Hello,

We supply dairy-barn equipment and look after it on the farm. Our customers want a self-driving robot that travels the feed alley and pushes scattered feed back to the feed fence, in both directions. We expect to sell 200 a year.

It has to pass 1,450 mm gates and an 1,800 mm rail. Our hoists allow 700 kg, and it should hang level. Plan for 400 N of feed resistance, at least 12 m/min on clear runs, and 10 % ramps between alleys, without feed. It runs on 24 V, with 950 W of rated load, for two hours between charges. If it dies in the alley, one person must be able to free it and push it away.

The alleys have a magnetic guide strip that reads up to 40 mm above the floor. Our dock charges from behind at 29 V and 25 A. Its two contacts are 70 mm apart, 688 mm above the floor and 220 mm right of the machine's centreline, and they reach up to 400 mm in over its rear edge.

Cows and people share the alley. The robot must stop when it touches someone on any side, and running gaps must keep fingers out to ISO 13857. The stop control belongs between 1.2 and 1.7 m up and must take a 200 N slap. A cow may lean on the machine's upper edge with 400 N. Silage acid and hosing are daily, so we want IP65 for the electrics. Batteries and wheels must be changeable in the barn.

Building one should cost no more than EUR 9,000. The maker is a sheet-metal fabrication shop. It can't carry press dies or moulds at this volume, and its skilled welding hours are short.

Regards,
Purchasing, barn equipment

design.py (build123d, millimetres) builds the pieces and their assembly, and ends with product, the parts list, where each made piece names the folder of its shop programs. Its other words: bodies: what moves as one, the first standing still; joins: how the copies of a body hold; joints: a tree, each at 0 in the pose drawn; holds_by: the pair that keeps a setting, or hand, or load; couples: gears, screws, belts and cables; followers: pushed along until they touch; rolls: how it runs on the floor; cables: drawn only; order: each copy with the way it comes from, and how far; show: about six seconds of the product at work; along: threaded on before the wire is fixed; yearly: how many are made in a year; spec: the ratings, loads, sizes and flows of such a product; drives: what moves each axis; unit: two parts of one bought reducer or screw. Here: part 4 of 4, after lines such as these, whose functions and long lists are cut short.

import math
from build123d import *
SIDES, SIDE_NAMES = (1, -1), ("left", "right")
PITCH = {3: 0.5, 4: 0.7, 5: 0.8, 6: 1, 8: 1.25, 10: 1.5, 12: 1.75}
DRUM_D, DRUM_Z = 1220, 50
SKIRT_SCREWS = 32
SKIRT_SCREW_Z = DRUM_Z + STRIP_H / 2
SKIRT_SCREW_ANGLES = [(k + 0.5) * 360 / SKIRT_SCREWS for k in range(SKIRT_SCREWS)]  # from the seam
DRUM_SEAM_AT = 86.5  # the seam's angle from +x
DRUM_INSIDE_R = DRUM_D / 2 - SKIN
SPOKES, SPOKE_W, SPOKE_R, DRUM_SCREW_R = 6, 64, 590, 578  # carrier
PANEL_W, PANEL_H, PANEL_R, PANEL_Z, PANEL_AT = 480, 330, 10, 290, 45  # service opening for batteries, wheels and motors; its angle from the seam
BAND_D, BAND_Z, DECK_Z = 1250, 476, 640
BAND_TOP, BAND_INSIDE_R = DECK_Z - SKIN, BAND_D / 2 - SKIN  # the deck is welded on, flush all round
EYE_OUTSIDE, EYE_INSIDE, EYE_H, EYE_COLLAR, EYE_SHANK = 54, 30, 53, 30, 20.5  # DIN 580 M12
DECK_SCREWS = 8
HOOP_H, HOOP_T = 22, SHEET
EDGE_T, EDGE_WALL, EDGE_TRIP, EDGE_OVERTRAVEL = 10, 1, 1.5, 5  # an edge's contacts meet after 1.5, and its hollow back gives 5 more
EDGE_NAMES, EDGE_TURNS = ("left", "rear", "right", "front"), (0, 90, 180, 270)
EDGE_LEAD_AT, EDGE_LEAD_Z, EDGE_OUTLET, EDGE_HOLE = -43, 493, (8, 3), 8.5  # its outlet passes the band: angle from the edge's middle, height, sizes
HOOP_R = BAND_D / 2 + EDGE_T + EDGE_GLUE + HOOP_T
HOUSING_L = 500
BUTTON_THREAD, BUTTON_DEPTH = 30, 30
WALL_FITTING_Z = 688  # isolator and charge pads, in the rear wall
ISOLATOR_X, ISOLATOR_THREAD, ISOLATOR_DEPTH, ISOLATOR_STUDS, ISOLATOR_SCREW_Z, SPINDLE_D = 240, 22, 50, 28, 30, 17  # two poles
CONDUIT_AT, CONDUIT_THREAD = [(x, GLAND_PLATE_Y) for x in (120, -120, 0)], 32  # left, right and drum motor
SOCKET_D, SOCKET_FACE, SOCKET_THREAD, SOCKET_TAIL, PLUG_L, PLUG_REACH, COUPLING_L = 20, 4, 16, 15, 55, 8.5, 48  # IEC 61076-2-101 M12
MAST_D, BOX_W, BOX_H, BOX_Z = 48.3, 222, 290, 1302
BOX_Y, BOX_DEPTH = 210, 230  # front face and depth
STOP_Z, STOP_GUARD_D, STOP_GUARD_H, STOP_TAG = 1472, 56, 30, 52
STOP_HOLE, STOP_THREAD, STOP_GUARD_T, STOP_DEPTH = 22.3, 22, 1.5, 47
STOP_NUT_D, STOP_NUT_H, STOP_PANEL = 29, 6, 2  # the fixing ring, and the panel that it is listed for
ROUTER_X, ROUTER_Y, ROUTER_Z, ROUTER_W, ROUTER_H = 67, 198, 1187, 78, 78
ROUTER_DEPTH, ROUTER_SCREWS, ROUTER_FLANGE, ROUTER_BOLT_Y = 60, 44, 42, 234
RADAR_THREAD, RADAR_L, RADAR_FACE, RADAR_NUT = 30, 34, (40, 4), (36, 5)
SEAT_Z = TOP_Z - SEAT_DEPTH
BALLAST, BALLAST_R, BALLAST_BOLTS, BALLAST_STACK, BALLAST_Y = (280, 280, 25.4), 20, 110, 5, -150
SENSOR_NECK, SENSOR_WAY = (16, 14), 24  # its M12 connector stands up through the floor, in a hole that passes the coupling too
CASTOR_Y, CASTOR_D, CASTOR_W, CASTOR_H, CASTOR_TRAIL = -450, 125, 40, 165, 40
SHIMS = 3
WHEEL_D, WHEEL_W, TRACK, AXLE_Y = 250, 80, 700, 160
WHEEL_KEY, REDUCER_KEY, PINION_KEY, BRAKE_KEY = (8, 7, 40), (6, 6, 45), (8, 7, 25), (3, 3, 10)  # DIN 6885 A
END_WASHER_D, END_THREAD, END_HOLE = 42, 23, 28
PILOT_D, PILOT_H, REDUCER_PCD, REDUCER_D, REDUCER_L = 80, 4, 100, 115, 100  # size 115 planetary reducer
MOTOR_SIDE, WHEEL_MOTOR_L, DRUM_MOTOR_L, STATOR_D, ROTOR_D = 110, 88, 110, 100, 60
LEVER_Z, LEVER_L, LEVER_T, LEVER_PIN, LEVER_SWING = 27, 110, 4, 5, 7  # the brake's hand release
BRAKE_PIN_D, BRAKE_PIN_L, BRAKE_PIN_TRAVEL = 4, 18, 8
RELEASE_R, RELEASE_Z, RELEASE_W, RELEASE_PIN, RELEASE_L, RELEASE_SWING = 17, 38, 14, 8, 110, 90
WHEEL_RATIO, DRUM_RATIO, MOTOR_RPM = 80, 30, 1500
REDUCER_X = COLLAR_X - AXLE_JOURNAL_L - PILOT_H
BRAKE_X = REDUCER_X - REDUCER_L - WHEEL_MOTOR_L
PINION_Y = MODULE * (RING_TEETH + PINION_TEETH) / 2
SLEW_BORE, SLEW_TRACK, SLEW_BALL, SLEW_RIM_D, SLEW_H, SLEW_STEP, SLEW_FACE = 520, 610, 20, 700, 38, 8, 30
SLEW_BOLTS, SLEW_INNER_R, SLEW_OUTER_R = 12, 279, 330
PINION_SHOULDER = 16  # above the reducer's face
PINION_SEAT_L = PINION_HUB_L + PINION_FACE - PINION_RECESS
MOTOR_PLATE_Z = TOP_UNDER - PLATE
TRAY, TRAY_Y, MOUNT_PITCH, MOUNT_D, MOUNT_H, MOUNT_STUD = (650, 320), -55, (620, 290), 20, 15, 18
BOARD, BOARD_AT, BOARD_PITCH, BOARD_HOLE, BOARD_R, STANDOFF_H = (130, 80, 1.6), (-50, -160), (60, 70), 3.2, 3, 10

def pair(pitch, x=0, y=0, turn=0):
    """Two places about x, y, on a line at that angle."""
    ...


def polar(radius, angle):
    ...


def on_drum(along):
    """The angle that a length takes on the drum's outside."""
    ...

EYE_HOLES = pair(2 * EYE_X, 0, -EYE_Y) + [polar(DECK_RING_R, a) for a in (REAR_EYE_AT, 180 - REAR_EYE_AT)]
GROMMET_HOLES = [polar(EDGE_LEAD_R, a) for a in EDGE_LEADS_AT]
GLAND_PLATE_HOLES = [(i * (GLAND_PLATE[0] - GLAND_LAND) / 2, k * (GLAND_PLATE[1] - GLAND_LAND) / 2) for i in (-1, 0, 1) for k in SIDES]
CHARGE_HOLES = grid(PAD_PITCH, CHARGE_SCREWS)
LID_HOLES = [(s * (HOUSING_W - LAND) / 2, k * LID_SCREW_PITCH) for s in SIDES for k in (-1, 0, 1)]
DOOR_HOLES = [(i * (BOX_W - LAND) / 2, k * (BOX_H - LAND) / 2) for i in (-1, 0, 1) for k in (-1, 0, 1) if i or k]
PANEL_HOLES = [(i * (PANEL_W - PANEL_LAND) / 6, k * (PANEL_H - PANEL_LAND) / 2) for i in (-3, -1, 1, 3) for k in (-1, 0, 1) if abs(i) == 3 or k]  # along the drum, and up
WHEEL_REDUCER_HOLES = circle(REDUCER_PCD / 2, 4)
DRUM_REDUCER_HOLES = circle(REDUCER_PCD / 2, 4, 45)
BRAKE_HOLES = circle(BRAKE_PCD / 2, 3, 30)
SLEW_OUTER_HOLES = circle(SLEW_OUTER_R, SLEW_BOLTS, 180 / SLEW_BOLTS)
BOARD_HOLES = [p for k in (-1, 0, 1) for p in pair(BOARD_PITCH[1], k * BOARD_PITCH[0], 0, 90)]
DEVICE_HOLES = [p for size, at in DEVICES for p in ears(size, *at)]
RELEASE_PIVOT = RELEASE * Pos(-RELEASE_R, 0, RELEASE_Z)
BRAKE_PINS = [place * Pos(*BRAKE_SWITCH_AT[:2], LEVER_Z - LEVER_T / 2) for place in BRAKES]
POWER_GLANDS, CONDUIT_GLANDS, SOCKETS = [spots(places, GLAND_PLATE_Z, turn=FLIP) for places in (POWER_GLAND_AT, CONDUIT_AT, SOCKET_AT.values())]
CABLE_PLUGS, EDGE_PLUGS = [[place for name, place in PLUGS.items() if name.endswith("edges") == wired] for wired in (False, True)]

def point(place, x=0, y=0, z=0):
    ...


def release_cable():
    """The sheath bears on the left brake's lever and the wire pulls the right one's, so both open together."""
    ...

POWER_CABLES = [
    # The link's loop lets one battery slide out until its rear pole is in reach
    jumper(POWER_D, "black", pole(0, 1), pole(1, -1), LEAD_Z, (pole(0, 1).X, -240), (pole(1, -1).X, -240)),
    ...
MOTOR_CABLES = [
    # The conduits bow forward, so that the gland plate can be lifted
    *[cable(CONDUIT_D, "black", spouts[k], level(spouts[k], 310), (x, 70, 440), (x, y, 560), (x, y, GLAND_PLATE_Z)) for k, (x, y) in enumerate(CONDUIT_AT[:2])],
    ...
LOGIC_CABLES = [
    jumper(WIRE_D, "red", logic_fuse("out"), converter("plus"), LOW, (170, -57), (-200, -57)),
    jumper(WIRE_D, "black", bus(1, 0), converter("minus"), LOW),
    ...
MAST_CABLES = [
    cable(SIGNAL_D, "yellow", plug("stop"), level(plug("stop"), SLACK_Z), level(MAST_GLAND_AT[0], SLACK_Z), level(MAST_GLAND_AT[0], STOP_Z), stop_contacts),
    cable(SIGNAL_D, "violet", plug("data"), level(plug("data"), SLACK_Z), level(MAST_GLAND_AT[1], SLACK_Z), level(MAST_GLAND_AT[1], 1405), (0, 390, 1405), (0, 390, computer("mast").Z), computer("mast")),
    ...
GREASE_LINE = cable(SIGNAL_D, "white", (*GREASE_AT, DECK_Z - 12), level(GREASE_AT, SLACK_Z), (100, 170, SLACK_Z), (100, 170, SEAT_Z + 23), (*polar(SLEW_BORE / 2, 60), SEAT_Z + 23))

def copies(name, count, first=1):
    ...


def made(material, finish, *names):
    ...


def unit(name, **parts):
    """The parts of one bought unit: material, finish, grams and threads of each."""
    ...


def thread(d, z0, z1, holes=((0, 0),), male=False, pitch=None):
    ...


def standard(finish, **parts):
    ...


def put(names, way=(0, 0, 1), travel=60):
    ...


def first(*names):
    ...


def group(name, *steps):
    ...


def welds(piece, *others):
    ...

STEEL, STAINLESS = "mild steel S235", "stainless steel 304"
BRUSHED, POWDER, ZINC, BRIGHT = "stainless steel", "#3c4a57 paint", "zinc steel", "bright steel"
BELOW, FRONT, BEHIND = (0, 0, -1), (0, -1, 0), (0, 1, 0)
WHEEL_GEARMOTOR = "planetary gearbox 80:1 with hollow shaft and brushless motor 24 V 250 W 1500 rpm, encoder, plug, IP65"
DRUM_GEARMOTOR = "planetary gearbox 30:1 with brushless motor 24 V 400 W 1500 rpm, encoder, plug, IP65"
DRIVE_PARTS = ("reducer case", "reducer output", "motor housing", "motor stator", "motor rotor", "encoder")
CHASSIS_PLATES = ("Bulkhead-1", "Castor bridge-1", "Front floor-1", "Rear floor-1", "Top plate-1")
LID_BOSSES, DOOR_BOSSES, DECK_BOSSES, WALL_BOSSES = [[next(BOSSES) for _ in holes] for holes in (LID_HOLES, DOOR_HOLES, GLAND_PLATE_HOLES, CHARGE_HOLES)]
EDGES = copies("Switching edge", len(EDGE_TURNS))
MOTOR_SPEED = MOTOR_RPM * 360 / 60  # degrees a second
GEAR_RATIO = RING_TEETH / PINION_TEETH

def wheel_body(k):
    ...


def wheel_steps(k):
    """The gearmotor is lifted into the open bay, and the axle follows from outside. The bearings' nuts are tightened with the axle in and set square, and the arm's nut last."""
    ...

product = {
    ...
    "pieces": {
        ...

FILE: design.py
        **made("foam", "black foam", "Lid gasket", "Box gasket", "Gland gasket", "Block gasket", "Battery pad"),
        **made("HDPE", "white plastic", "Skid"),
        **made("acetal (POM)", "black plastic", "Charge block"),
        **made("copper", "copper", "Charge pad"),
        **made("steel C45", ZINC, "Stub axle"),
        **made("alloy steel 42CrMo4", "blackened steel", "Pinion"),
        **made(STEEL, ZINC, "Electrical tray", "Arm spacer"),
        **made("FR4", "green plastic", "Controller board"),
        **unit(WHEEL_GEARMOTOR, Wheel_reducer_case=("steel", "grey paint", 4200, thread(8, 0, -20, WHEEL_REDUCER_HOLES)), Wheel_reducer_output=("steel", BRIGHT, 1700),
               Wheel_motor_housing=("aluminium", "black paint", 1200, thread(4, -WHEEL_MOTOR_L, 12 - WHEEL_MOTOR_L, BRAKE_HOLES)),
               Wheel_motor_stator=("electrical steel", "copper", 1600), Wheel_motor_rotor=("steel", BRIGHT, 1100), Wheel_encoder=("PA6", "black plastic", 40)),
        **unit(DRUM_GEARMOTOR, Drum_reducer_case=("steel", "grey paint", 4200, thread(8, 0, -20, DRUM_REDUCER_HOLES)),
               Drum_reducer_output=("steel", BRIGHT, 2000, thread(10, PINION_SHOULDER + PINION_SEAT_L - 0.5, PINION_SHOULDER + PINION_SEAT_L - 0.5 - END_THREAD)),
               Drum_motor_housing=("aluminium", "black paint", 1400), Drum_motor_stator=("electrical steel", "copper", 2400), Drum_motor_rotor=("steel", BRIGHT, 1600), Drum_encoder=("PA6", "black plastic", 40)),
        **unit("enclosed spring-applied brake 2 N m, 24 V, bore 10, IP65, with hand release and its switch", Brake_body=(STEEL, ZINC, 1000), Brake_armature=(STEEL, "grey steel", 126),
               Brake_disc=("steel", "blackened steel", 53), Brake_lever=(STEEL, ZINC, 70), Brake_switch=("PA6", "yellow plastic", 12), Brake_switch_pin=(STAINLESS, BRUSHED, 2)),
        **unit("spring-return lever with Bowden cable, pull 27, stainless", Release_base=(STAINLESS, BRUSHED, 170), Release_handle=("PA6", "red plastic", 30)),
        **unit("bonded torque-arm bush 10 x 22, sleeves 17 and 15 long", Arm_bush=("steel", ZINC, 22)),
        **unit(f"self-adhesive safety switching edge {HOOP_H} x {EDGE_T} x 980, EPDM, 24 V, 8.2k end resistor, closing after {EDGE_TRIP} mm at 0.3 N a mm of length, overtravel {EDGE_OVERTRAVEL} mm, IP67, with lead",
               Switching_edge=("rubber", "light grey rubber", 110)),
        **unit("push-in rubber grommet for an 8 mm hole, 8 x 4, 5 mm panel", Grommet=("rubber", "black rubber", 0.5)),
        **unit("safety radar sensor M30 x 1.5, 60 GHz, 140 degrees, PL d, CANopen Safety, 24 V 2 W, IP67, with lead", Radar=("PA6", "grey plastic", 45, thread(RADAR_THREAD, 0, RADAR_L, male=True, pitch=1.5)),
               Radar_nut=("PA6", "grey plastic", 3, thread(RADAR_THREAD, 0, RADAR_NUT[1], pitch=1.5))),
        **unit("flanged bearing unit UCF206, shaft 30, bolts 83 apart", Bearing_housing=("cast iron", "green paint", 790), Bearing_outer_ring=("bearing steel 100Cr6 with rubber seals", BRIGHT, 170),
               Bearing_inner_ring=("bearing steel 100Cr6", BRIGHT, 140)),
        **unit("drive wheel 250 x 80, rubber on steel, bore 30 H7 with keyway, 450 kg", Wheel_centre=("steel", "grey paint", 5600), Tyre=("rubber", "black rubber", 1600)),
        **unit("four-point slewing ring bearing 520 x 732 x 46, sealed, 120 hardened teeth of module 6", Slewing_inner_ring=("alloy steel 42CrMo4", BRIGHT, 24000),
               Slewing_outer_ring=("alloy steel 42CrMo4", BRIGHT, 29000, thread(12, SLEW_STEP + SLEW_H, SLEW_STEP + SLEW_H - 25, SLEW_OUTER_HOLES))),
        **unit("heavy swivel castor, top plate 140 x 110, 125 x 40 polyurethane, 300 kg", Castor_plate=("zinc steel", ZINC, 750), Castor_fork=("zinc steel", ZINC, 850), Castor_wheel=("polyurethane", "#b5482a plastic", 900)),
        **unit("sealed lead-acid battery 12 V 110 Ah, case LN6", Battery=("ABS", "dark grey plastic", 30000)),
        **unit("sealed fuse holder with 63 A strip fuse, 58 V, IP65, with a gland for each cable", Main_fuse=("PA6", "red plastic", 110)),
        **unit("fuse holder with 5 A blade fuse, 32 V", Logic_fuse=("PA6", "red plastic", 40)),
        **unit("two-pole battery isolator switch 100 A 48 V, IP65", Isolator=("PA6", "black plastic", 160, thread(ISOLATOR_THREAD, 0, 16, male=True, pitch=1.5)), Isolator_spindle=("brass", "brass", 30, thread(4, 8, -4)),
               Isolator_nut=("PA6", "black plastic", 6, thread(ISOLATOR_THREAD, 0, 5, pitch=1.5)), Isolator_key=("PA6", "red plastic", 14)),
        **unit("sealed DC contactor 100 A, coil 24 V, with mirror contact", Contactor=("PA6", "black plastic", 330)),
        **unit("ideal diode module 60 V 40 A, with a contact that closes while it conducts", Charge_diode=("aluminium", "aluminium", 130)),
        **unit("fuse block 100 A with three 30 A blade fuses, 32 V", Fuse_block=("PA6", "red plastic", 160)),
        **unit("insulated bus bar 100 A, 5 terminals", Bus_bar=("PA6", "#8a6a2c plastic", 180)),
        **unit("brushless motor driver 24 V 30 A, CAN, encoder input, brake output 1 A, safe torque off, inrush limiter", Motor_driver=("aluminium", "aluminium", 620), Driver_plug=("PA6", "green plastic", 18)),
        **unit("configurable safety relay 24 V 5 W, CANopen Safety, safe speed and direction from two encoders, four inputs for switching edges, three two-channel inputs, six contacts, feedback loop",
               Safety_relay=("PA6", "yellow plastic", 480)),
        **unit("DC converter 18 to 36 V in, 24 V 3 A out, low-voltage cut-off set to 21 V", Converter=("aluminium", "aluminium", 260)),
        **unit("inertial sensor with gyroscope, CAN, 24 V", Inertial_sensor=("aluminium", "blue paint", 90)),
        **unit("magnetic guide sensor, 16 Hall elements, CAN, 24 V, IP67, with M12 connector", Floor_sensor=("PA6", "black plastic", 240, thread(12, -SENSOR_NECK[1], -SENSOR_NECK[1] - PLUG_REACH, male=True, pitch=1))),
        **unit("navigation computer 24 V 8 W, passively cooled, CAN, Ethernet", Computer=("aluminium", "dark grey paint", 450)),
        **unit("wireless router 24 V 3 W, IP65, with two whip aerials", Aerial=("ABS", "black plastic", 12),
               Router=("aluminium", "#26262a paint", 380, [{"male": False, "d": 4, "pitch": PITCH[4], "from": [x, ROUTER_DEPTH, z], "to": [x, ROUTER_DEPTH - 9, z]} for x, z in pair(ROUTER_SCREWS, 0, ROUTER_H / 2)])),
        **unit("sealed piezo buzzer 24 V 10 mA, self-adhesive", Buzzer=("ABS", "black plastic", 8)),
        **unit("emergency stop button 22 mm, 40 mm head, twist release, 2 NC", Stop_body=("PA6", "black plastic", 14, thread(STOP_THREAD, -0.5, -13, male=True, pitch=1.5)), Stop_head=("PA6", "red plastic", 14),
               Stop_nut=("PA6", "grey plastic", 4, thread(STOP_THREAD, -STOP_PANEL, -STOP_PANEL - STOP_NUT_H, pitch=1.5)), Stop_contacts=("PA6", "grey plastic", 28)),
        **unit("guard collar for a 22 mm stop button", Stop_guard=("PC", "#ecc890 plastic", 18)),
        **unit("stainless push button 30 mm, momentary, 5 A, IP67, with plug", Push_button=(STAINLESS, BRUSHED, 55, thread(BUTTON_THREAD, 0, -14, male=True, pitch=1)), Button_nut=("brass", "nickel", 9, thread(BUTTON_THREAD, 0, 4, pitch=1))),
        **unit("sealing gland M32 x 1.5 for 11 to 21 mm, nylon, IP68", Conduit_gland=("PA6", "black plastic", 32, thread(CONDUIT_THREAD, 0, -10, male=True, pitch=1.5)),
               Conduit_nut=("PA6", "black plastic", 5, thread(CONDUIT_THREAD, 0, 6, pitch=1.5))),
        **unit("sealing gland M16 x 1.5 for 9 mm cable, nylon, IP68", Power_gland=("PA6", "black plastic", 8, thread(16, 0, -8, male=True, pitch=1.5)), Power_gland_nut=("PA6", "black plastic", 1, thread(16, 0, 2.8, pitch=1.5))),
        **unit("sealing gland M12 x 1.5 for 6 mm cable, nylon, IP68", Signal_gland=("PA6", "black plastic", 4, thread(12, 0, -8, male=True, pitch=1.5)), Signal_gland_nut=("PA6", "black plastic", 1, thread(12, 0, 2.8, pitch=1.5))),
        **unit("panel socket M12, A-coded, 5 poles, 60 V 4 A, IP67, with leads", Socket_nut=("brass", "nickel", 3, thread(SOCKET_THREAD, 0, 3, pitch=1.5)),
               Socket=("brass", "nickel", 21, thread(SOCKET_THREAD, 0, -SOCKET_TAIL, male=True, pitch=1.5) + thread(12, SOCKET_FACE, SOCKET_FACE - PLUG_REACH - 0.5, pitch=1))),
        **unit("moulded cable plug M12, A-coded, 5 poles, 60 V 4 A, IP67", Cable_plug=("PA6", "black plastic", 23, thread(12, 0, PLUG_REACH, male=True, pitch=1))),
        **unit("moulded cable socket M12, A-coded, 5 poles, 60 V 4 A, IP67", Sensor_coupling=("PA6", "black plastic", 23, thread(12, 0, PLUG_REACH + 0.5, pitch=1))),
        **unit("field-wired plug M12 for two 3 mm leads, A-coded, 5 poles, 60 V 4 A, IP67", Edge_plug=("PA6", "black plastic", 23, thread(12, 0, PLUG_REACH, male=True, pitch=1))),
        **unit("bulkhead grease nipple M10 x 1, stainless", Grease_nipple=(STAINLESS, BRUSHED, 14, thread(10, 0, -12, male=True, pitch=1)), Nipple_nut=(STAINLESS, BRUSHED, 3, thread(10, 0, 4, pitch=1))),

        **unit("rubber buffer 20 x 15 with two studs M6 x 18", Rubber_mount=("rubber", "black rubber", 21, thread(6, 0, -MOUNT_STUD, male=True) + thread(6, MOUNT_H, MOUNT_H + MOUNT_STUD, male=True))),
        **unit("male-female hexagon standoff M3 x 10 + 6, 5.5 across flats, brass", Standoff=("brass", "brass", 2, thread(3, -0.75, -6, male=True) + thread(3, STANDOFF_H, STANDOFF_H - 6))),
        # Hung from a frame by four upright legs it stays level, and each eye bears about 170 kg at most
        **unit("eye bolt DIN580 M12, 340 kg, stainless A2", Lifting_eye=(STAINLESS, BRUSHED, 163, thread(12, 0, -EYE_SHANK, male=True))),
        **{name: {"bought": "parallel key DIN6885 A {} x {} x {}, steel C45".format(*key), "material": "steel C45", "finish": BRIGHT}
           for name, key in (("Wheel key", WHEEL_KEY), ("Reducer key", REDUCER_KEY), ("Pinion key", PINION_KEY), ("Brake key", BRAKE_KEY))},
        **standard(ZINC, Skid_washer="ISO7089 M8", Skid_screw="ISO7380 M8x20", Sensor_screw="ISO4762 M6x16", Castor_screw="ISO4762 M10x25", Ballast_screw="ISO4762 M10x140",
                   Bearing_screw="ISO4762 M10x55", Bearing_nut="ISO7040 M10", Arm_washer="ISO7089 M10", Arm_screw="ISO4762 M10x80", Arm_nut="ISO7040 M10", Brake_screw="ISO4762 M4x45", End_bolt="ISO4017 M10x25",
                   Reducer_screw="ISO4762 M8x20", Motor_plate_washer="ISO7089 M10", Motor_plate_screw="ISO4762 M10x25", Ring_screw="ISO4762 M12x50", Carrier_screw="ISO4762 M12x30",
                   Tie_washer="ISO7089 M10", Tie_screw="ISO4762 M10x45", Post_washer="ISO7089 M12", Post_screw="ISO4762 M12x160", Device_screw="ISO4762 M4x8", Board_screw="ISO4762 M3x6"),
        **standard(BRUSHED, Drum_washer="ISO7089 M8", Drum_screw="ISO4762 M8x20", Panel_screw="ISO7380 M6x8", Skirt_screw="ISO7380 M6x20", Deck_screw="ISO7380 M8x16",
                   Release_screw="ISO7380 M6x20", Release_nut="ISO7040 M6", Gland_plate_screw="ISO7380 M5x10", Lid_screw="ISO7380 M5x10", Block_screw="ISO4762 M5x16", Mount_nut="ISO7040 M6",
                   Tray_nut="ISO7040 M6", Mast_screw="ISO4762 M10x25", Door_screw="ISO7380 M5x10", Head_screw="ISO7380 M6x25", Head_nut="ISO7040 M6", Hanger_screw="ISO7380 M5x20",
                   Hanger_nut="ISO7040 M5", Router_screw="ISO7380 M4x12", Isolator_screw="ISO4762 M4x30"),
        **standard("brass", Pad_screw="ISO10642 M6x35", Pad_washer="ISO7089 M6", Pad_nut="ISO4032 M6", Lug_nut="ISO7040 M6"), **standard("black rubber", Pad_seal="ORING 6x1.5"),
    },
    "bodies": {
        "chassis": ["Top plate-1"],
        "drum": ["Slewing outer ring-1", "Carrier-1", "Drum shell-1", "Drum top ring-1", "Drum foot ring-1", "Panel frame-1", "Service panel-1", "Skirt-1", "Clamp strip-1",
                 *copies("Carrier screw", SLEW_BOLTS), *copies("Drum washer", SPOKES), *copies("Drum screw", SPOKES), *copies("Panel screw", len(PANEL_HOLES)), *copies("Skirt screw", SKIRT_SCREWS)],
        "pinion": ["Drum reducer output-1", "Pinion key-1", "Pinion-1", "End washer-3", "End bolt-3"],
        "drum rotor": ["Drum motor rotor-1"],
        **{f"{side} wheel": wheel_body(k) for k, side in enumerate(SIDE_NAMES, 1)},
        **{f"{side} rotor": [f"Wheel motor rotor-{k}", f"Brake key-{k}", f"Brake disc-{k}"] for k, side in enumerate(SIDE_NAMES, 1)},
        "castor fork": ["Castor fork-1"],
        "castor wheel": ["Castor wheel-1"],
        "release handle": ["Release handle-1"],
        **{f"{side} release": [f"Brake lever-{k}"] for k, side in enumerate(SIDE_NAMES, 1)},
        **{f"{side} switch": [f"Brake switch pin-{k}"] for k, side in enumerate(SIDE_NAMES, 1)},
        "stop head": ["Stop head-1"],
        "isolator key": ["Isolator spindle-1", "Isolator key-1", "Isolator screw-1"],
    },
    "joins": [
        # MIG fillets, with plug welds at the tabs
        *welds("Side plate-1", *CHASSIS_PLATES), *welds("Side plate-2", *CHASSIS_PLATES), *welds("Bulkhead-1", "Rear floor-1", "Top plate-1"),
        *[join for beam in copies("Lifting beam", 2) for join in welds(beam, "Post bar-1", "Post bar-2", "Deck ring-1")], *welds("Mast pad-1", "Lifting beam-1", "Deck ring-1"),
        # TIG: stitched on the drum's rings and frame, the band's rings and the box's floor plate; tight all round on the deck's rim, housing, lid, box, mast and bosses
        *welds("Drum shell-1", "Drum top ring-1", "Drum foot ring-1", "Panel frame-1"), *welds("Band-1", "Guard ring-1", "Band ring-1", "Deck-1"), *welds("Guard ring-1", "Guard lining-1"),
        *welds("Housing wall-1", "Deck-1", "Housing flange-1", "Lock lug-1"), *welds("Lid top-1", "Lid rim-1"),
        *welds("Battery tray-1", "Battery divider-1"), *welds("Mast-1", "Mast foot-1", "Mast head-1"), *welds("Box shell-1", "Box side-1", "Box side-2", "Box floor plate-1"), *welds("Box frame-1", "Box shell-1", "Box side-1", "Box side-2"),
        *welds("Housing flange-1", *LID_BOSSES), *welds("Box frame-1", *DOOR_BOSSES), *welds("Deck-1", *DECK_BOSSES), *welds("Housing wall-1", *WALL_BOSSES),
        # The charge current passes from pad to stud through solder, whatever the plastic block gives
        *[[f"Pad screw-{k}", f"Charge pad-{k}", "solder"] for k in (1, 2)], *[[f"Arm bush-{k}", f"Torque arm-{k}", "press"] for k in (1, 2)],
        # The hoop is bonded to the edges' faces with a tough acrylic
        *[["Hoop-1", edge, "glue"] for edge in EDGES],
        # Self-adhesive backs
        *[[edge, "Band-1", "glue"] for edge in EDGES],
        ["Buzzer-1", "Box shell-1", "glue"], ["Lid gasket-1", "Housing flange-1", "glue"], ["Box gasket-1", "Box frame-1", "glue"],
        ["Gland gasket-1", "Deck-1", "glue"], ["Block gasket-1", "Housing wall-1", "glue"], ["Battery pad-1", "Battery tray-1", "glue"], ["Battery pad-2", "Battery clamp-1", "glue"],
        *[[f"End bolt-{k}", shaft, "glue"] for k, shaft in enumerate(("Stub axle-1", "Stub axle-2", "Drum reducer output-1"), 1)],
        *[[screw, f"Wheel motor housing-{k}", "glue"] for k in (1, 2) for screw in copies("Brake screw", 3, 3 * k - 2)],
        # Each axle is held endwise by the grub screws in its two bearings' inner rings; they have no join
        # Studs, glands and screws that pass the housing's or the box's wall are bedded in sealant, which isn't drawn
    ],
    "joints": [
        {"name": "drum", "type": "hinge", "on": "chassis", "moves": "drum", "at": [0, 0, SEAT_Z + (SLEW_H + SLEW_STEP) / 2], "axis": [0, 0, 1]},
        {"name": "pinion", "type": "hinge", "on": "chassis", "moves": "pinion", "at": [0, PINION_Y, MOTOR_PLATE_Z], "axis": [0, 0, 1]},
        {"name": "drum rotor", "type": "hinge", "on": "chassis", "moves": "drum rotor", "at": [0, PINION_Y, MOTOR_PLATE_Z - REDUCER_L], "axis": [0, 0, 1]},
        *[{"name": f"{side} {part}", "type": "hinge", "on": "chassis", "moves": f"{side} {part}", "at": [s * x, AXLE_Y, WHEEL_D / 2], "axis": [1, 0, 0]}
          for side, s in zip(SIDE_NAMES, SIDES) for part, x in (("wheel", TRACK / 2), ("rotor", REDUCER_X - REDUCER_L))],
        {"name": "castor swivel", "type": "hinge", "on": "chassis", "moves": "castor fork", "at": [0, CASTOR_Y, CASTOR_H], "axis": [0, 0, 1]},
        {"name": "castor wheel", "type": "hinge", "on": "castor fork", "moves": "castor wheel", "at": [0, CASTOR_Y + CASTOR_TRAIL, CASTOR_D / 2], "axis": [1, 0, 0]},
        # While a hand holds the lever on the deck up, both brakes are open and the robot can be pushed; let go, it springs back
        {"name": "brake release", "type": "hinge", "on": "chassis", "moves": "release handle", "at": list(point(RELEASE_PIVOT)), "axis": [1, 0, 0], "range": [0, RELEASE_SWING], "holds_by": "hand"},
        *[{"name": f"{side} release", "type": "hinge", "on": "chassis", "moves": f"{side} release", "at": [s * (BRAKE_X - LEVER_Z), AXLE_Y, WHEEL_D / 2], "axis": [0, -s, 0], "range": [0, LEVER_SWING]}
          for side, s in zip(SIDE_NAMES, SIDES)],
        *[{"name": f"{side} switch", "type": "slide", "on": "chassis", "moves": f"{side} switch", "at": list(point(place)), "axis": [-s, 0, 0], "range": [0, BRAKE_PIN_TRAVEL]} for side, s, place in zip(SIDE_NAMES, SIDES, BRAKE_PINS)],
        {"name": "stop button", "type": "slide", "on": "chassis", "moves": "stop head", "at": [0, BOX_Y, STOP_Z], "axis": [0, 1, 0], "range": [0, 5], "holds_by": ["Stop head-1", "Stop body-1"]},
        # The isolator stands switched on; a quarter turn switches it off
        {"name": "isolator", "type": "hinge", "on": "chassis", "moves": "isolator key", "at": [ISOLATOR_X, HOUSING_L / 2, WALL_FITTING_Z], "axis": [0, 1, 0], "range": [0, 90], "holds_by": ["Isolator spindle-1", "Isolator-1"]},
    ],
    "followers": [{"joint": f"{side} switch", "between": [f"Brake switch pin-{k}", f"Brake lever-{k}"], "toward": 1} for k, side in enumerate(SIDE_NAMES, 1)],
    "couples": [
        *[{"follows": f"{side} release", "drive": "brake release", "ratio": LEVER_SWING / RELEASE_SWING, "cable": True} for side in SIDE_NAMES],
        {"follows": "pinion", "drive": "drum", "ratio": -GEAR_RATIO, "between": ["Pinion-1", "Slewing outer ring-1"]},
        {"follows": "drum rotor", "drive": "pinion", "ratio": DRUM_RATIO, "between": ["Drum motor rotor-1", "Drum reducer output-1"], "unit": True},
        *[{"follows": f"{side} rotor", "drive": f"{side} wheel", "ratio": WHEEL_RATIO, "between": [f"Wheel motor rotor-{k}", f"Wheel reducer output-{k}"], "unit": True} for k, side in enumerate(SIDE_NAMES, 1)],
    ],
    "drives": [
        # 2.55 N m x 150 x 0.88 gives 336 N m
        {"joint": "drum", "by": ["Drum motor stator-1", "Drum motor rotor-1"], "rated": 250, "peak": 330, "speed": MOTOR_SPEED / DRUM_RATIO / GEAR_RATIO, "brake": False},
        # 1.59 N m x 80 x 0.9 gives 114 N m; the drivers hold each wheel to 70, and so the two tyres' push to 1120 N
        *[{"joint": f"{side} wheel", "by": [f"Wheel motor stator-{k}", f"Wheel motor rotor-{k}"], "rated": 60, "peak": 70, "speed": MOTOR_SPEED / WHEEL_RATIO, "brake": True} for k, side in enumerate(SIDE_NAMES, 1)],
    ],
    "rolls": {"along": [0, -1, 0], "wheels": [["left wheel", "Tyre-1"], ["right wheel", "Tyre-2"], ["castor wheel", "Castor wheel-1"]]},
    # Rails
    #   24 V battery, 63 A: two 12 V 110 Ah blocks in series > main fuse > isolator, on 16 mm2. Minus goes to the bus bar, and not to the frame.
    #   24 V drives, 45 A at peak: isolator > contactors 1 and 2 in series > fuse block, 30 A a driver > three 30 A drivers, on 4 mm2.
    #   24 V logic, 3 A: isolator > 5 A fuse > converter > controller board (5 V and 3.3 V of its own) and safety relay. Under 21 V the converter cuts off, and saves the batteries.
    #   Charge, 29 V 25 A: copper pads > ideal diode > the isolator's second pole > the batteries' side of its first, on 10 mm2. Switched off, it parts the robot from batteries and dock alike.
    #   The pads are dead away from the dock, and a flat robot charges without its logic.
    # Loads and inputs
    #   Left and right motor (12 A) and encoder: drivers 1 and 2; orange and green leads, in conduits 1 and 2. The encoders' signals go on to the safety relay.
    #   Left and right brake (0.62 A): the driver's output > a contact of the safety relay > coil; black leads, in conduits 1 and 2.
    #   Drum motor (20 A) and encoder: driver 3; orange and green leads, in conduit 3.
    #   Drivers, safety relay, inertial sensor, both floor sensors, computer and both radars: the board's CAN terminals; violet cables, which carry the logic rail too.
    #   The bus runs at 250 kbit/s, and is terminated on the board and in the rear floor sensor.
    #   Stop button, both brakes' release switches (in conduits 1 and 2) and the four switching edges: an input each of the safety relay, watched all the time; yellow cables.
    #   The relay's contacts: both contactors, both brake coils, the wheels' torque and the drum's torque; yellow leads. The contactors' mirror contacts lie in its feedback loop.
    #   Reset button: safety relay. Start button, the relay's state and the diode's contact, which tells the dock: the board's inputs. Blue two-core leads.
    #   Router and buzzer: the computer; black cables.
    # The safety relay's settings
    #   Stop button, a lifted release lever or overspeed: it drops both contactors and breaks the brake coils, until the reset button is pressed.
    #   Hoop: it takes all torque off and sets the brakes, and leaves the contactors closed. After 2 s it lets the wheels creep away from the pressed edge, and only that way, with the drum off.
    #   It resets by itself once the hoop is free. The computer reads from it which edge is pressed, and backs off or turns away.
    #   Speed: over 3 m/min only while the wheels run within a tenth of each other and the leading radar finds 600 free beyond the hoop; slowing down from 15 m/min takes under 100.
    #   So the hoop meets things at 3 m/min and 1.2 J: 50 ms of delay and braking at 2.6 m/s2 take 2.5 + 0.5 of its 5 of overtravel. It trips at about 80 N, and has halted at about 240.
    "cables": POWER_CABLES + MOTOR_CABLES + LOGIC_CABLES + MAST_CABLES + [GREASE_LINE, release_cable()],
    # Each weldment is finished, coated and cleaned before anything is screwed to it.
    "order": [
        first("Side plate-2"), put(CHASSIS_PLATES[:2], (1, 0, 0)), put("Side plate-1", (1, 0, 0)), put(CHASSIS_PLATES[2:4], BELOW), put("Top plate-1"),
        put(["Skid-1", *copies("Floor sensor", 2)], BELOW), put(copies("Skid washer", 2), BELOW), *[put(name, BELOW) for name in reversed(copies("Castor shim", SHIMS))],
        put(["Castor plate-1", "Castor fork-1", "Castor wheel-1"], BELOW), put(copies("Skid screw", 2) + copies("Sensor screw", 4) + copies("Castor screw", 4), BELOW),
        *[{"put": [f"Sensor coupling-{k}"], "path": [[0, 0, 160], [0, -400 * s, 0]]} for k, s in enumerate(SIDES, 1)],
        *wheel_steps(1), *wheel_steps(2), put("Main fuse-1", (-1, 0, 0)), put(copies("Device screw", 2, len(DEVICE_HOLES) + 1), (-1, 0, 0)),
        group("battery tray", first("Battery tray-1"), put("Battery divider-1"), put("Battery pad-1", FRONT, 20)),
        *[{"put": [name], "path": [[0, 0, BALLAST_STACK * BALLAST[2] + 5], [0, -700, 0]]} for name in (*copies("Ballast plate", BALLAST_STACK), "@battery tray")],
        put(copies("Ballast screw", 2), travel=420), put(copies("Battery", 2), FRONT, 700), put(copies("Tie sleeve", 2)),
        group("clamp", first("Battery clamp-1"), put("Battery pad-2", BELOW)), put("@clamp"), put(copies("Tie washer", 2)), put(copies("Tie screw", 2)),
        put(["Slewing inner ring-1", "Slewing outer ring-1"]), put(copies("Ring screw", SLEW_BOLTS)),
        # The drum drive goes in from below and behind, as it does through the service opening
        group("drum drive", first(*[f"Drum {part}-1" for part in DRIVE_PARTS]), put("Motor plate-1"), put(copies("Reducer screw", 4, 9)), put("Pinion key-1", FRONT, 15), put("Pinion-1"), put("End washer-3"), put("End bolt-3")),
        {"put": ["@drum drive"], "path": [[0, 30, 0], [0, 0, -50], [0, 250, 0]]}, put(copies("Motor plate washer", 4), BELOW), put(copies("Motor plate screw", 4), BELOW),
        put("Carrier-1"), put(copies("Carrier screw", SLEW_BOLTS)),
        group("drum", first("Drum shell-1"), put("Panel frame-1", (*polar(-1, DRUM_SEAM_AT + PANEL_AT), 0)), put("Drum top ring-1"), put("Drum foot ring-1", BELOW), put("Skirt-1", BELOW, 80), put("Clamp strip-1", BELOW, 120),
              *[put(name, (*polar(1, DRUM_SEAM_AT + a), 0), 30) for name, a in zip(copies("Skirt screw", SKIRT_SCREWS), SKIRT_SCREW_ANGLES)]),
        put("@drum", travel=520), put(copies("Drum washer", SPOKES)), put(copies("Drum screw", SPOKES)), put(copies("Deck post", 4), travel=80),
        group("deck frame", first("Deck ring-1"), put("Mast pad-1"), put(copies("Lifting beam", 2), BELOW), put(copies("Post bar", 2), BELOW)),
        put("@deck frame"), put(copies("Post washer", 4), travel=100), put(copies("Post screw", 4), travel=220),
        group("deck", first("Band-1"), put("Band ring-1", travel=150), put("Guard ring-1", BELOW), put("Guard lining-1", BELOW), put("Deck-1"), put(DECK_BOSSES), put("Housing wall-1"), put("Housing flange-1"), put(LID_BOSSES), put(WALL_BOSSES, BEHIND), put("Lock lug-1", BEHIND),
              put(copies("Grommet", len(GROMMET_HOLES)), BELOW, 20), *[put(edge, (*polar(1, turn + EDGE_LEAD_AT), 0), 30) for edge, turn in zip(EDGES, EDGE_TURNS)], put("Hoop-1", BELOW),
              put(["Grease nipple-1", *copies("Rubber mount", 4), "Gland gasket-1", "Release guard-1"], travel=150), put(["Release base-1", "Release handle-1"], travel=100), put(copies("Release screw", 2), travel=100),
              put(["Nipple nut-1", *copies("Mount nut", 4), *copies("Release nut", 2)], BELOW),
              {"put": ["Isolator-1", "Isolator spindle-1"], "path": [[0, -60, 0], [0, 0, 150]]}, put("Isolator nut-1", BEHIND), put("Isolator key-1", BEHIND), put("Isolator screw-1", BEHIND),
              group("pad 1", first("Charge pad-1"), put("Pad screw-1", BEHIND)), group("pad 2", first("Charge pad-2"), put("Pad screw-2", BEHIND)),
              group("charge pads", first("Charge block-1"), put(copies("Pad seal", 2), BEHIND), put("@pad 1", BEHIND), put("@pad 2", BEHIND),
                    *[put(copies(name, 2), FRONT) for name in ("Pad washer", "Pad nut", "Lug nut")]),
              put("Block gasket-1", BEHIND), put("@charge pads", BEHIND), put(copies("Block screw", len(CHARGE_HOLES)), BEHIND)),
        put("@deck", travel=200), put(copies("Deck screw", DECK_SCREWS) + copies("Lifting eye", len(EYE_HOLES))),
        group("mast", first("Mast-1"), put("Mast foot-1", BELOW), put("Mast head-1")), put("@mast"), put(copies("Mast screw", 4)),
        # The edges' leads are led under the deck frame through the service opening, and get their plugs at the hand hole.
        # The cables are drawn up through the hand hole, and are plugged and clamped before the gland plate is screwed down
        group("gland plate", first("Gland plate-1"), put(copies("Conduit gland", 3) + copies("Power gland", 2) + copies("Socket", len(SOCKETS)), BELOW),
              put(copies("Conduit nut", 3) + copies("Power gland nut", 2) + copies("Socket nut", len(SOCKETS))), put(copies("Cable plug", len(CABLE_PLUGS)) + copies("Edge plug", len(EDGE_PLUGS)), BELOW)),
        put("@gland plate", travel=200), put(copies("Gland plate screw", len(GLAND_PLATE_HOLES)), travel=150),
        group("tray", first("Electrical tray-1"), *[put([f"Motor driver-{k}", *copies("Driver plug", 2, 2 * k - 1)]) for k in (1, 2, 3)],
              put([*copies("Contactor", 2), "Charge diode-1", "Fuse block-1", "Bus bar-1", "Safety relay-1", "Converter-1", "Logic fuse-1", "Inertial sensor-1", *copies("Standoff", len(BOARD_HOLES))]),
              put(copies("Device screw", len(DEVICE_HOLES))), put("Controller board-1"), put(copies("Board screw", len(BOARD_HOLES)))),
        put("@tray", travel=150), put(copies("Tray nut", 4), travel=150),
        group("box", first("Box shell-1"), put("Box side-1", (1, 0, 0)), put("Box side-2", (-1, 0, 0)), put("Box floor plate-1", BEHIND, 250), put("Box frame-1", BEHIND), put(DOOR_BOSSES, BEHIND),
              put("Stop guard-1", FRONT), put(["Stop body-1", "Stop head-1"], FRONT), put(["Stop nut-1", "Buzzer-1"], BEHIND, 250), put("Stop contacts-1", BEHIND, 250),
              {"put": copies("Signal gland", 3), "path": [[0, 0, 40], [0, 220, 0]]}, put([*copies("Signal gland nut", 3), "Router hanger-1"], BELOW), put(copies("Hanger screw", 2), BELOW, 30),
              {"put": copies("Hanger nut", 2), "path": [[0, 0, 30], [-30, 0, 0], [0, 260, 0]]},
              put(copies("Radar", 2), BELOW), {"put": copies("Radar nut", 2), "path": [[0, 0, 40], [0, 240, 0]]},
              put(["Router-1", *copies("Aerial", 2)], FRONT, 100), put(copies("Router screw", 2), BEHIND, 20)),
        put("@box"), {"put": ["Computer bracket-1"], "path": [[0, 0, 40], [0, 220, 0]]}, put(copies("Head screw", 4), BELOW, 30), {"put": copies("Head nut", 4), "path": [[0, 0, 30], [0, 200, 0]]},
        put("Computer-1", BEHIND, 220), put(copies("Device screw", 2, len(DEVICE_HOLES) + 3), BEHIND, 220), put("Box gasket-1", BEHIND), put("Box door-1", BEHIND), put(copies("Door screw", len(DOOR_HOLES)), BEHIND),
        group("lid", first("Lid top-1"), put("Lid rim-1", BELOW), put(copies("Push button", 2)), put(copies("Button nut", 2), BELOW)),
        put("Lid gasket-1"), put("@lid"), put(copies("Lid screw", len(LID_HOLES))),
        put("Service panel-1", (*polar(1, DRUM_SEAM_AT + PANEL_AT), 0)),
        *[put(name, (*polar(1, DRUM_SEAM_AT + PANEL_AT + on_drum(along)), 0), 20) for name, (along, _) in zip(copies("Panel screw", len(PANEL_HOLES)), PANEL_HOLES)],
    ],
    "show": [
        {"move": {"roll": 300, "drum": -150}, "seconds": 3, "steady": True},
        {"move": {"roll": 325, "drum": -165}, "seconds": 0.5, "steady": True},
        {"move": {"roll": 280, "castor swivel": 180}, "seconds": 0.9, "steady": True},
        {"move": {"roll": 0, "drum": 0}, "seconds": 2.8, "steady": True},
    ],
    # IP65 holds for housing, box, motors, brakes, switches and main fuse; the room inside the drum is open to the floor
    "spec": {"grams": 550000, "size": [2 * HOOP_R, 2 * HOOP_R, BOX_Z + BOX_H], "volts": 24, "watts": 950, "run_hours": 2, "ip": 65,
             "loads": [{"on": "Drum shell-1", "newtons": 400, "way": [0, 1, 0], "at": [0, -DRUM_D / 2, 150]},  # feed
                       {"on": "Deck-1", "newtons": 400, "way": [0, 0, -1], "at": [0, -BAND_INSIDE_R, DECK_Z]},  # a hand or a cow's chin on the rim
                       {"on": "Drum foot ring-1", "newtons": 1760, "way": [0, 1, 0], "at": [0, -DRUM_INSIDE_R, SKIRT_SCREW_Z]}]},  # stalled at a kerb, should the drivers' limit fail
}
